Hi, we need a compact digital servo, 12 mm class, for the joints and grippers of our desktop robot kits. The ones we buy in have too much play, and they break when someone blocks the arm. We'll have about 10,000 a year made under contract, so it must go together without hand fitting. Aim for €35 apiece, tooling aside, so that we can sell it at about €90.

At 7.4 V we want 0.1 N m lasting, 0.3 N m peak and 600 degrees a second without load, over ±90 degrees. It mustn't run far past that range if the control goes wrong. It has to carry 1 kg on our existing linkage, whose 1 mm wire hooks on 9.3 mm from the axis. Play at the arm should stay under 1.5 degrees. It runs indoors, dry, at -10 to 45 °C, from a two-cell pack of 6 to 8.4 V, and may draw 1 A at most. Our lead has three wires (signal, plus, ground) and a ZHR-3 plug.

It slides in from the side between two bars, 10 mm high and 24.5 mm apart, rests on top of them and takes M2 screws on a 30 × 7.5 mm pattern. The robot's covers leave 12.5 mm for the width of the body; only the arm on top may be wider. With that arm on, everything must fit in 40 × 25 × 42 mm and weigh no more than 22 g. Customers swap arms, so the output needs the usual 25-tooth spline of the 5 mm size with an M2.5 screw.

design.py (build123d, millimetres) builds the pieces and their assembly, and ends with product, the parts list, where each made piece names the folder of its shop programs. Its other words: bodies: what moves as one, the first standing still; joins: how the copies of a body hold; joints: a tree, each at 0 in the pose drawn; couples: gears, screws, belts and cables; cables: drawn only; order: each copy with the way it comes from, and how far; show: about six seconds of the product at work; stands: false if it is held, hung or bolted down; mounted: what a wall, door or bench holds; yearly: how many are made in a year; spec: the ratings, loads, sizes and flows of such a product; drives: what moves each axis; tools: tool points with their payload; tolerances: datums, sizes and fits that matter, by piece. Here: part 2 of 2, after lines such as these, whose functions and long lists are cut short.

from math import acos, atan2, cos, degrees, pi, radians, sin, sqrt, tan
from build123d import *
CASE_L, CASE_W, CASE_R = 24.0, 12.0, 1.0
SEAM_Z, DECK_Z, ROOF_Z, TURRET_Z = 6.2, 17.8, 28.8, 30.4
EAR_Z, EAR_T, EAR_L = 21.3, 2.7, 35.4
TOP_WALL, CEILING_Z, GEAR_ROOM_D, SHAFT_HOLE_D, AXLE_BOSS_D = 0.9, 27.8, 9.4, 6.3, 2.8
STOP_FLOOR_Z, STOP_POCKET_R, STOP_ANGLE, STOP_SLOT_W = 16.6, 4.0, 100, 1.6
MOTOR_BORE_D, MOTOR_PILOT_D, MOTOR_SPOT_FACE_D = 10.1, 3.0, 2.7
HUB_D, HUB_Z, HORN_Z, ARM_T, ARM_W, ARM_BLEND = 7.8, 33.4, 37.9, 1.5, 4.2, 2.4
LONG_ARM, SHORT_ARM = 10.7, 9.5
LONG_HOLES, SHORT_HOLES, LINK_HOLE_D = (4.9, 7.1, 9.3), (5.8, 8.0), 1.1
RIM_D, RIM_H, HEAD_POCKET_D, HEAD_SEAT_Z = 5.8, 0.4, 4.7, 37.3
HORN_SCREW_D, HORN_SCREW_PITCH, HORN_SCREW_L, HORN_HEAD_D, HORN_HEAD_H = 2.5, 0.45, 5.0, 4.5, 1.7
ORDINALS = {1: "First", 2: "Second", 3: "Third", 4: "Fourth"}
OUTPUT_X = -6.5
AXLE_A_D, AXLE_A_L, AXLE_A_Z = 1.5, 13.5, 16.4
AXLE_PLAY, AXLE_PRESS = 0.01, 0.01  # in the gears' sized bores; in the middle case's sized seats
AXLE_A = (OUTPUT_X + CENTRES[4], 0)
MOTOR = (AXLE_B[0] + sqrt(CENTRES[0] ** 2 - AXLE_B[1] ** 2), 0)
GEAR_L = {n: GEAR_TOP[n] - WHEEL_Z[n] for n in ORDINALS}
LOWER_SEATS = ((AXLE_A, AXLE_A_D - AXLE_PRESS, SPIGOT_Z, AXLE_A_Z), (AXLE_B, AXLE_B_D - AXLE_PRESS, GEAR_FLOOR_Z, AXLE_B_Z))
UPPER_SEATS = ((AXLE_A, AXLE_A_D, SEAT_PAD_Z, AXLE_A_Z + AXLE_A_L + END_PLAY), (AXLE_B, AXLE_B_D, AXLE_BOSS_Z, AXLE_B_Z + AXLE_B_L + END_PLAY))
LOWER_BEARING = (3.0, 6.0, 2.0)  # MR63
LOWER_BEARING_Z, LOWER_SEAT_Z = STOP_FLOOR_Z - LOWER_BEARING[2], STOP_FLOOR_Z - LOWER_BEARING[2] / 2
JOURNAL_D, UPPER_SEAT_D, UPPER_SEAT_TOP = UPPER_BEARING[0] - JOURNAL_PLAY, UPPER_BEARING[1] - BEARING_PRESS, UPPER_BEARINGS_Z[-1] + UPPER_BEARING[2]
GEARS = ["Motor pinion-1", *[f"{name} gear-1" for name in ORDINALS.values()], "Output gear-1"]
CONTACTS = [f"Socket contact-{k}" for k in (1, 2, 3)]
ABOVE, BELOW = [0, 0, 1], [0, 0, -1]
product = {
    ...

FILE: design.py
    "order": [
        {"put": ["Middle case-1"]},
        {"put": ["Axle A-1", "Axle B-1"], "from": ABOVE, "travel": 8},
        {"put": ["Lower bearing outer-1", "Lower bearing inner-1"], "from": ABOVE, "travel": 18},
        {"put": ["Motor-1", "Motor rotor-1", "Motor pinion-1"], "from": BELOW, "travel": 20},
        {"put": ["Motor screw-1", "Motor screw-2"], "from": ABOVE, "travel": 18},
        {"put": ["Thrust washer A-1", "Thrust washer B-1"], "from": ABOVE, "travel": 16},
        *[{"put": [GEARS[n]], "from": ABOVE, "travel": 16} for n in ORDINALS],
        {"group": "shaft", "steps": [{"put": ["Output gear-1"]}, {"put": ["Stop pin-1"], "from": [-1, 0, 0], "travel": 8}]},
        {"put": ["@shaft"], "from": ABOVE, "travel": 22},
        # The upper bearings are pressed home together by their outer rings before the case closes
        {"group": "top", "steps": [{"put": ["Top case-1"]}, {"put": ["Upper bearing outer-1", "Upper bearing inner-1"], "from": BELOW, "travel": 17}]},
        {"put": ["@top"], "from": ABOVE, "travel": 20},
        {"group": "magnet", "steps": [{"put": ["Magnet carrier-1"]}, {"put": ["Encoder magnet-1"], "from": BELOW, "travel": 5}]},
        {"put": ["@magnet"], "from": BELOW, "travel": 15},
        {"group": "board", "steps": [{"put": ["Control board-1"]}, {"put": ["Socket-1", *CONTACTS], "from": ABOVE, "travel": 5}]},
        {"put": ["@board"], "from": BELOW, "travel": 10},
        {"put": ["Board screw-1", "Board screw-2"], "from": BELOW, "travel": 8},
        # The motor's pins are soldered once the board is screwed down, so that they carry no load. The firmware is loaded at the test pads;
        # it creeps to both stops, and stores their middle as the zero, and the motor's sense of turning, in the controller's EEPROM.
        {"put": ["Bottom case-1"], "from": BELOW, "travel": 10},
        {"put": [f"Case screw-{k}" for k in (1, 2, 3, 4)], "from": BELOW, "travel": 24},
        {"put": ["Type label-1"], "from": ABOVE, "travel": 8},
        {"put": ["Serial label-1"], "from": [-1, 0, 0], "travel": 8},
        {"put": ["Horn-1"], "from": ABOVE, "travel": 8},
        {"put": ["Horn screw-1"], "from": ABOVE, "travel": 10},
    ],
    "show": [{"move": {"output": angle}, "seconds": seconds} for angle, seconds in ((60, 1), (-60, 1.2), (90, 1.4), (-90, 1.5), (0, 1))],
    "tolerances": {
        "Middle case": {"general": "ISO 2768-fH",
                        "datums": [[0, CASE_W / 2 - TOP_WALL / 2, DECK_Z], [OUTPUT_X, LOWER_BEARING[1] / 2, LOWER_SEAT_Z],
                                   [AXLE_A[0], (AXLE_A_D - AXLE_PRESS) / 2, AXLE_A_Z + AXLE_A_D / 2]],
                        "features": [{"at": [OUTPUT_X, LOWER_BEARING[1] / 2, LOWER_SEAT_Z], "size": "H7", "position": 0.02, "ra": 0.8},
                                     {"at": [MOTOR[0], MOTOR_PILOT_D / 2, STOP_FLOOR_Z], "size": "H7", "position": 0.02},
                                     *[{"at": [*place, (start + floor) / 2], "size": "JS7", "position": 0.02} for place, _, start, floor in LOWER_SEATS]]},
        "Top case": {"datums": [[0, CASE_W / 2 - TOP_WALL / 2, DECK_Z], [OUTPUT_X, UPPER_SEAT_D / 2, ROOF_Z], [AXLE_A[0], AXLE_A_D / 2, ROOF_Z]],
                     "features": [{"at": [OUTPUT_X, UPPER_SEAT_D / 2, ROOF_Z], "size": "JS8", "position": 0.02},
                                  *[{"at": [*place, (start + floor) / 2], "size": [0, 0.03], "position": 0.03} for place, _, start, floor in UPPER_SEATS]]},
        **{f"{name} gear": {"features": [{"at": [0, 0, GEAR_L[n] / 2], "size": [-0.005, 0.016], "ra": 0.4}]} for n, name in ORDINALS.items()},
        "Output gear": {"general": "ISO 2768-fH",
                        "features": [{"at": [LOWER_BEARING[0] / 2, 0, LOWER_SEAT_Z], "size": "js5", "ra": 0.4},
                                     {"at": [JOURNAL_D / 2, 0, ROOF_Z], "size": "h5", "ra": 0.4}]},
    },
    "stands": False,
    "mounted": ["Top case-1"],
    "spec": {"size": [EAR_L, 2 * LONG_ARM, HEAD_SEAT_Z + HORN_HEAD_H], "grams": 21,
             "volts": 7.4, "watts": 5.6, "celsius": [-10, 45],
             "loads": [{"joint": "output", "newton_metres": 0.3},
                       {"on": "Horn-1", "newtons": 10, "way": [1, 0, 0], "at": [OUTPUT_X, -LONG_HOLES[-1], HORN_Z]}]},
}
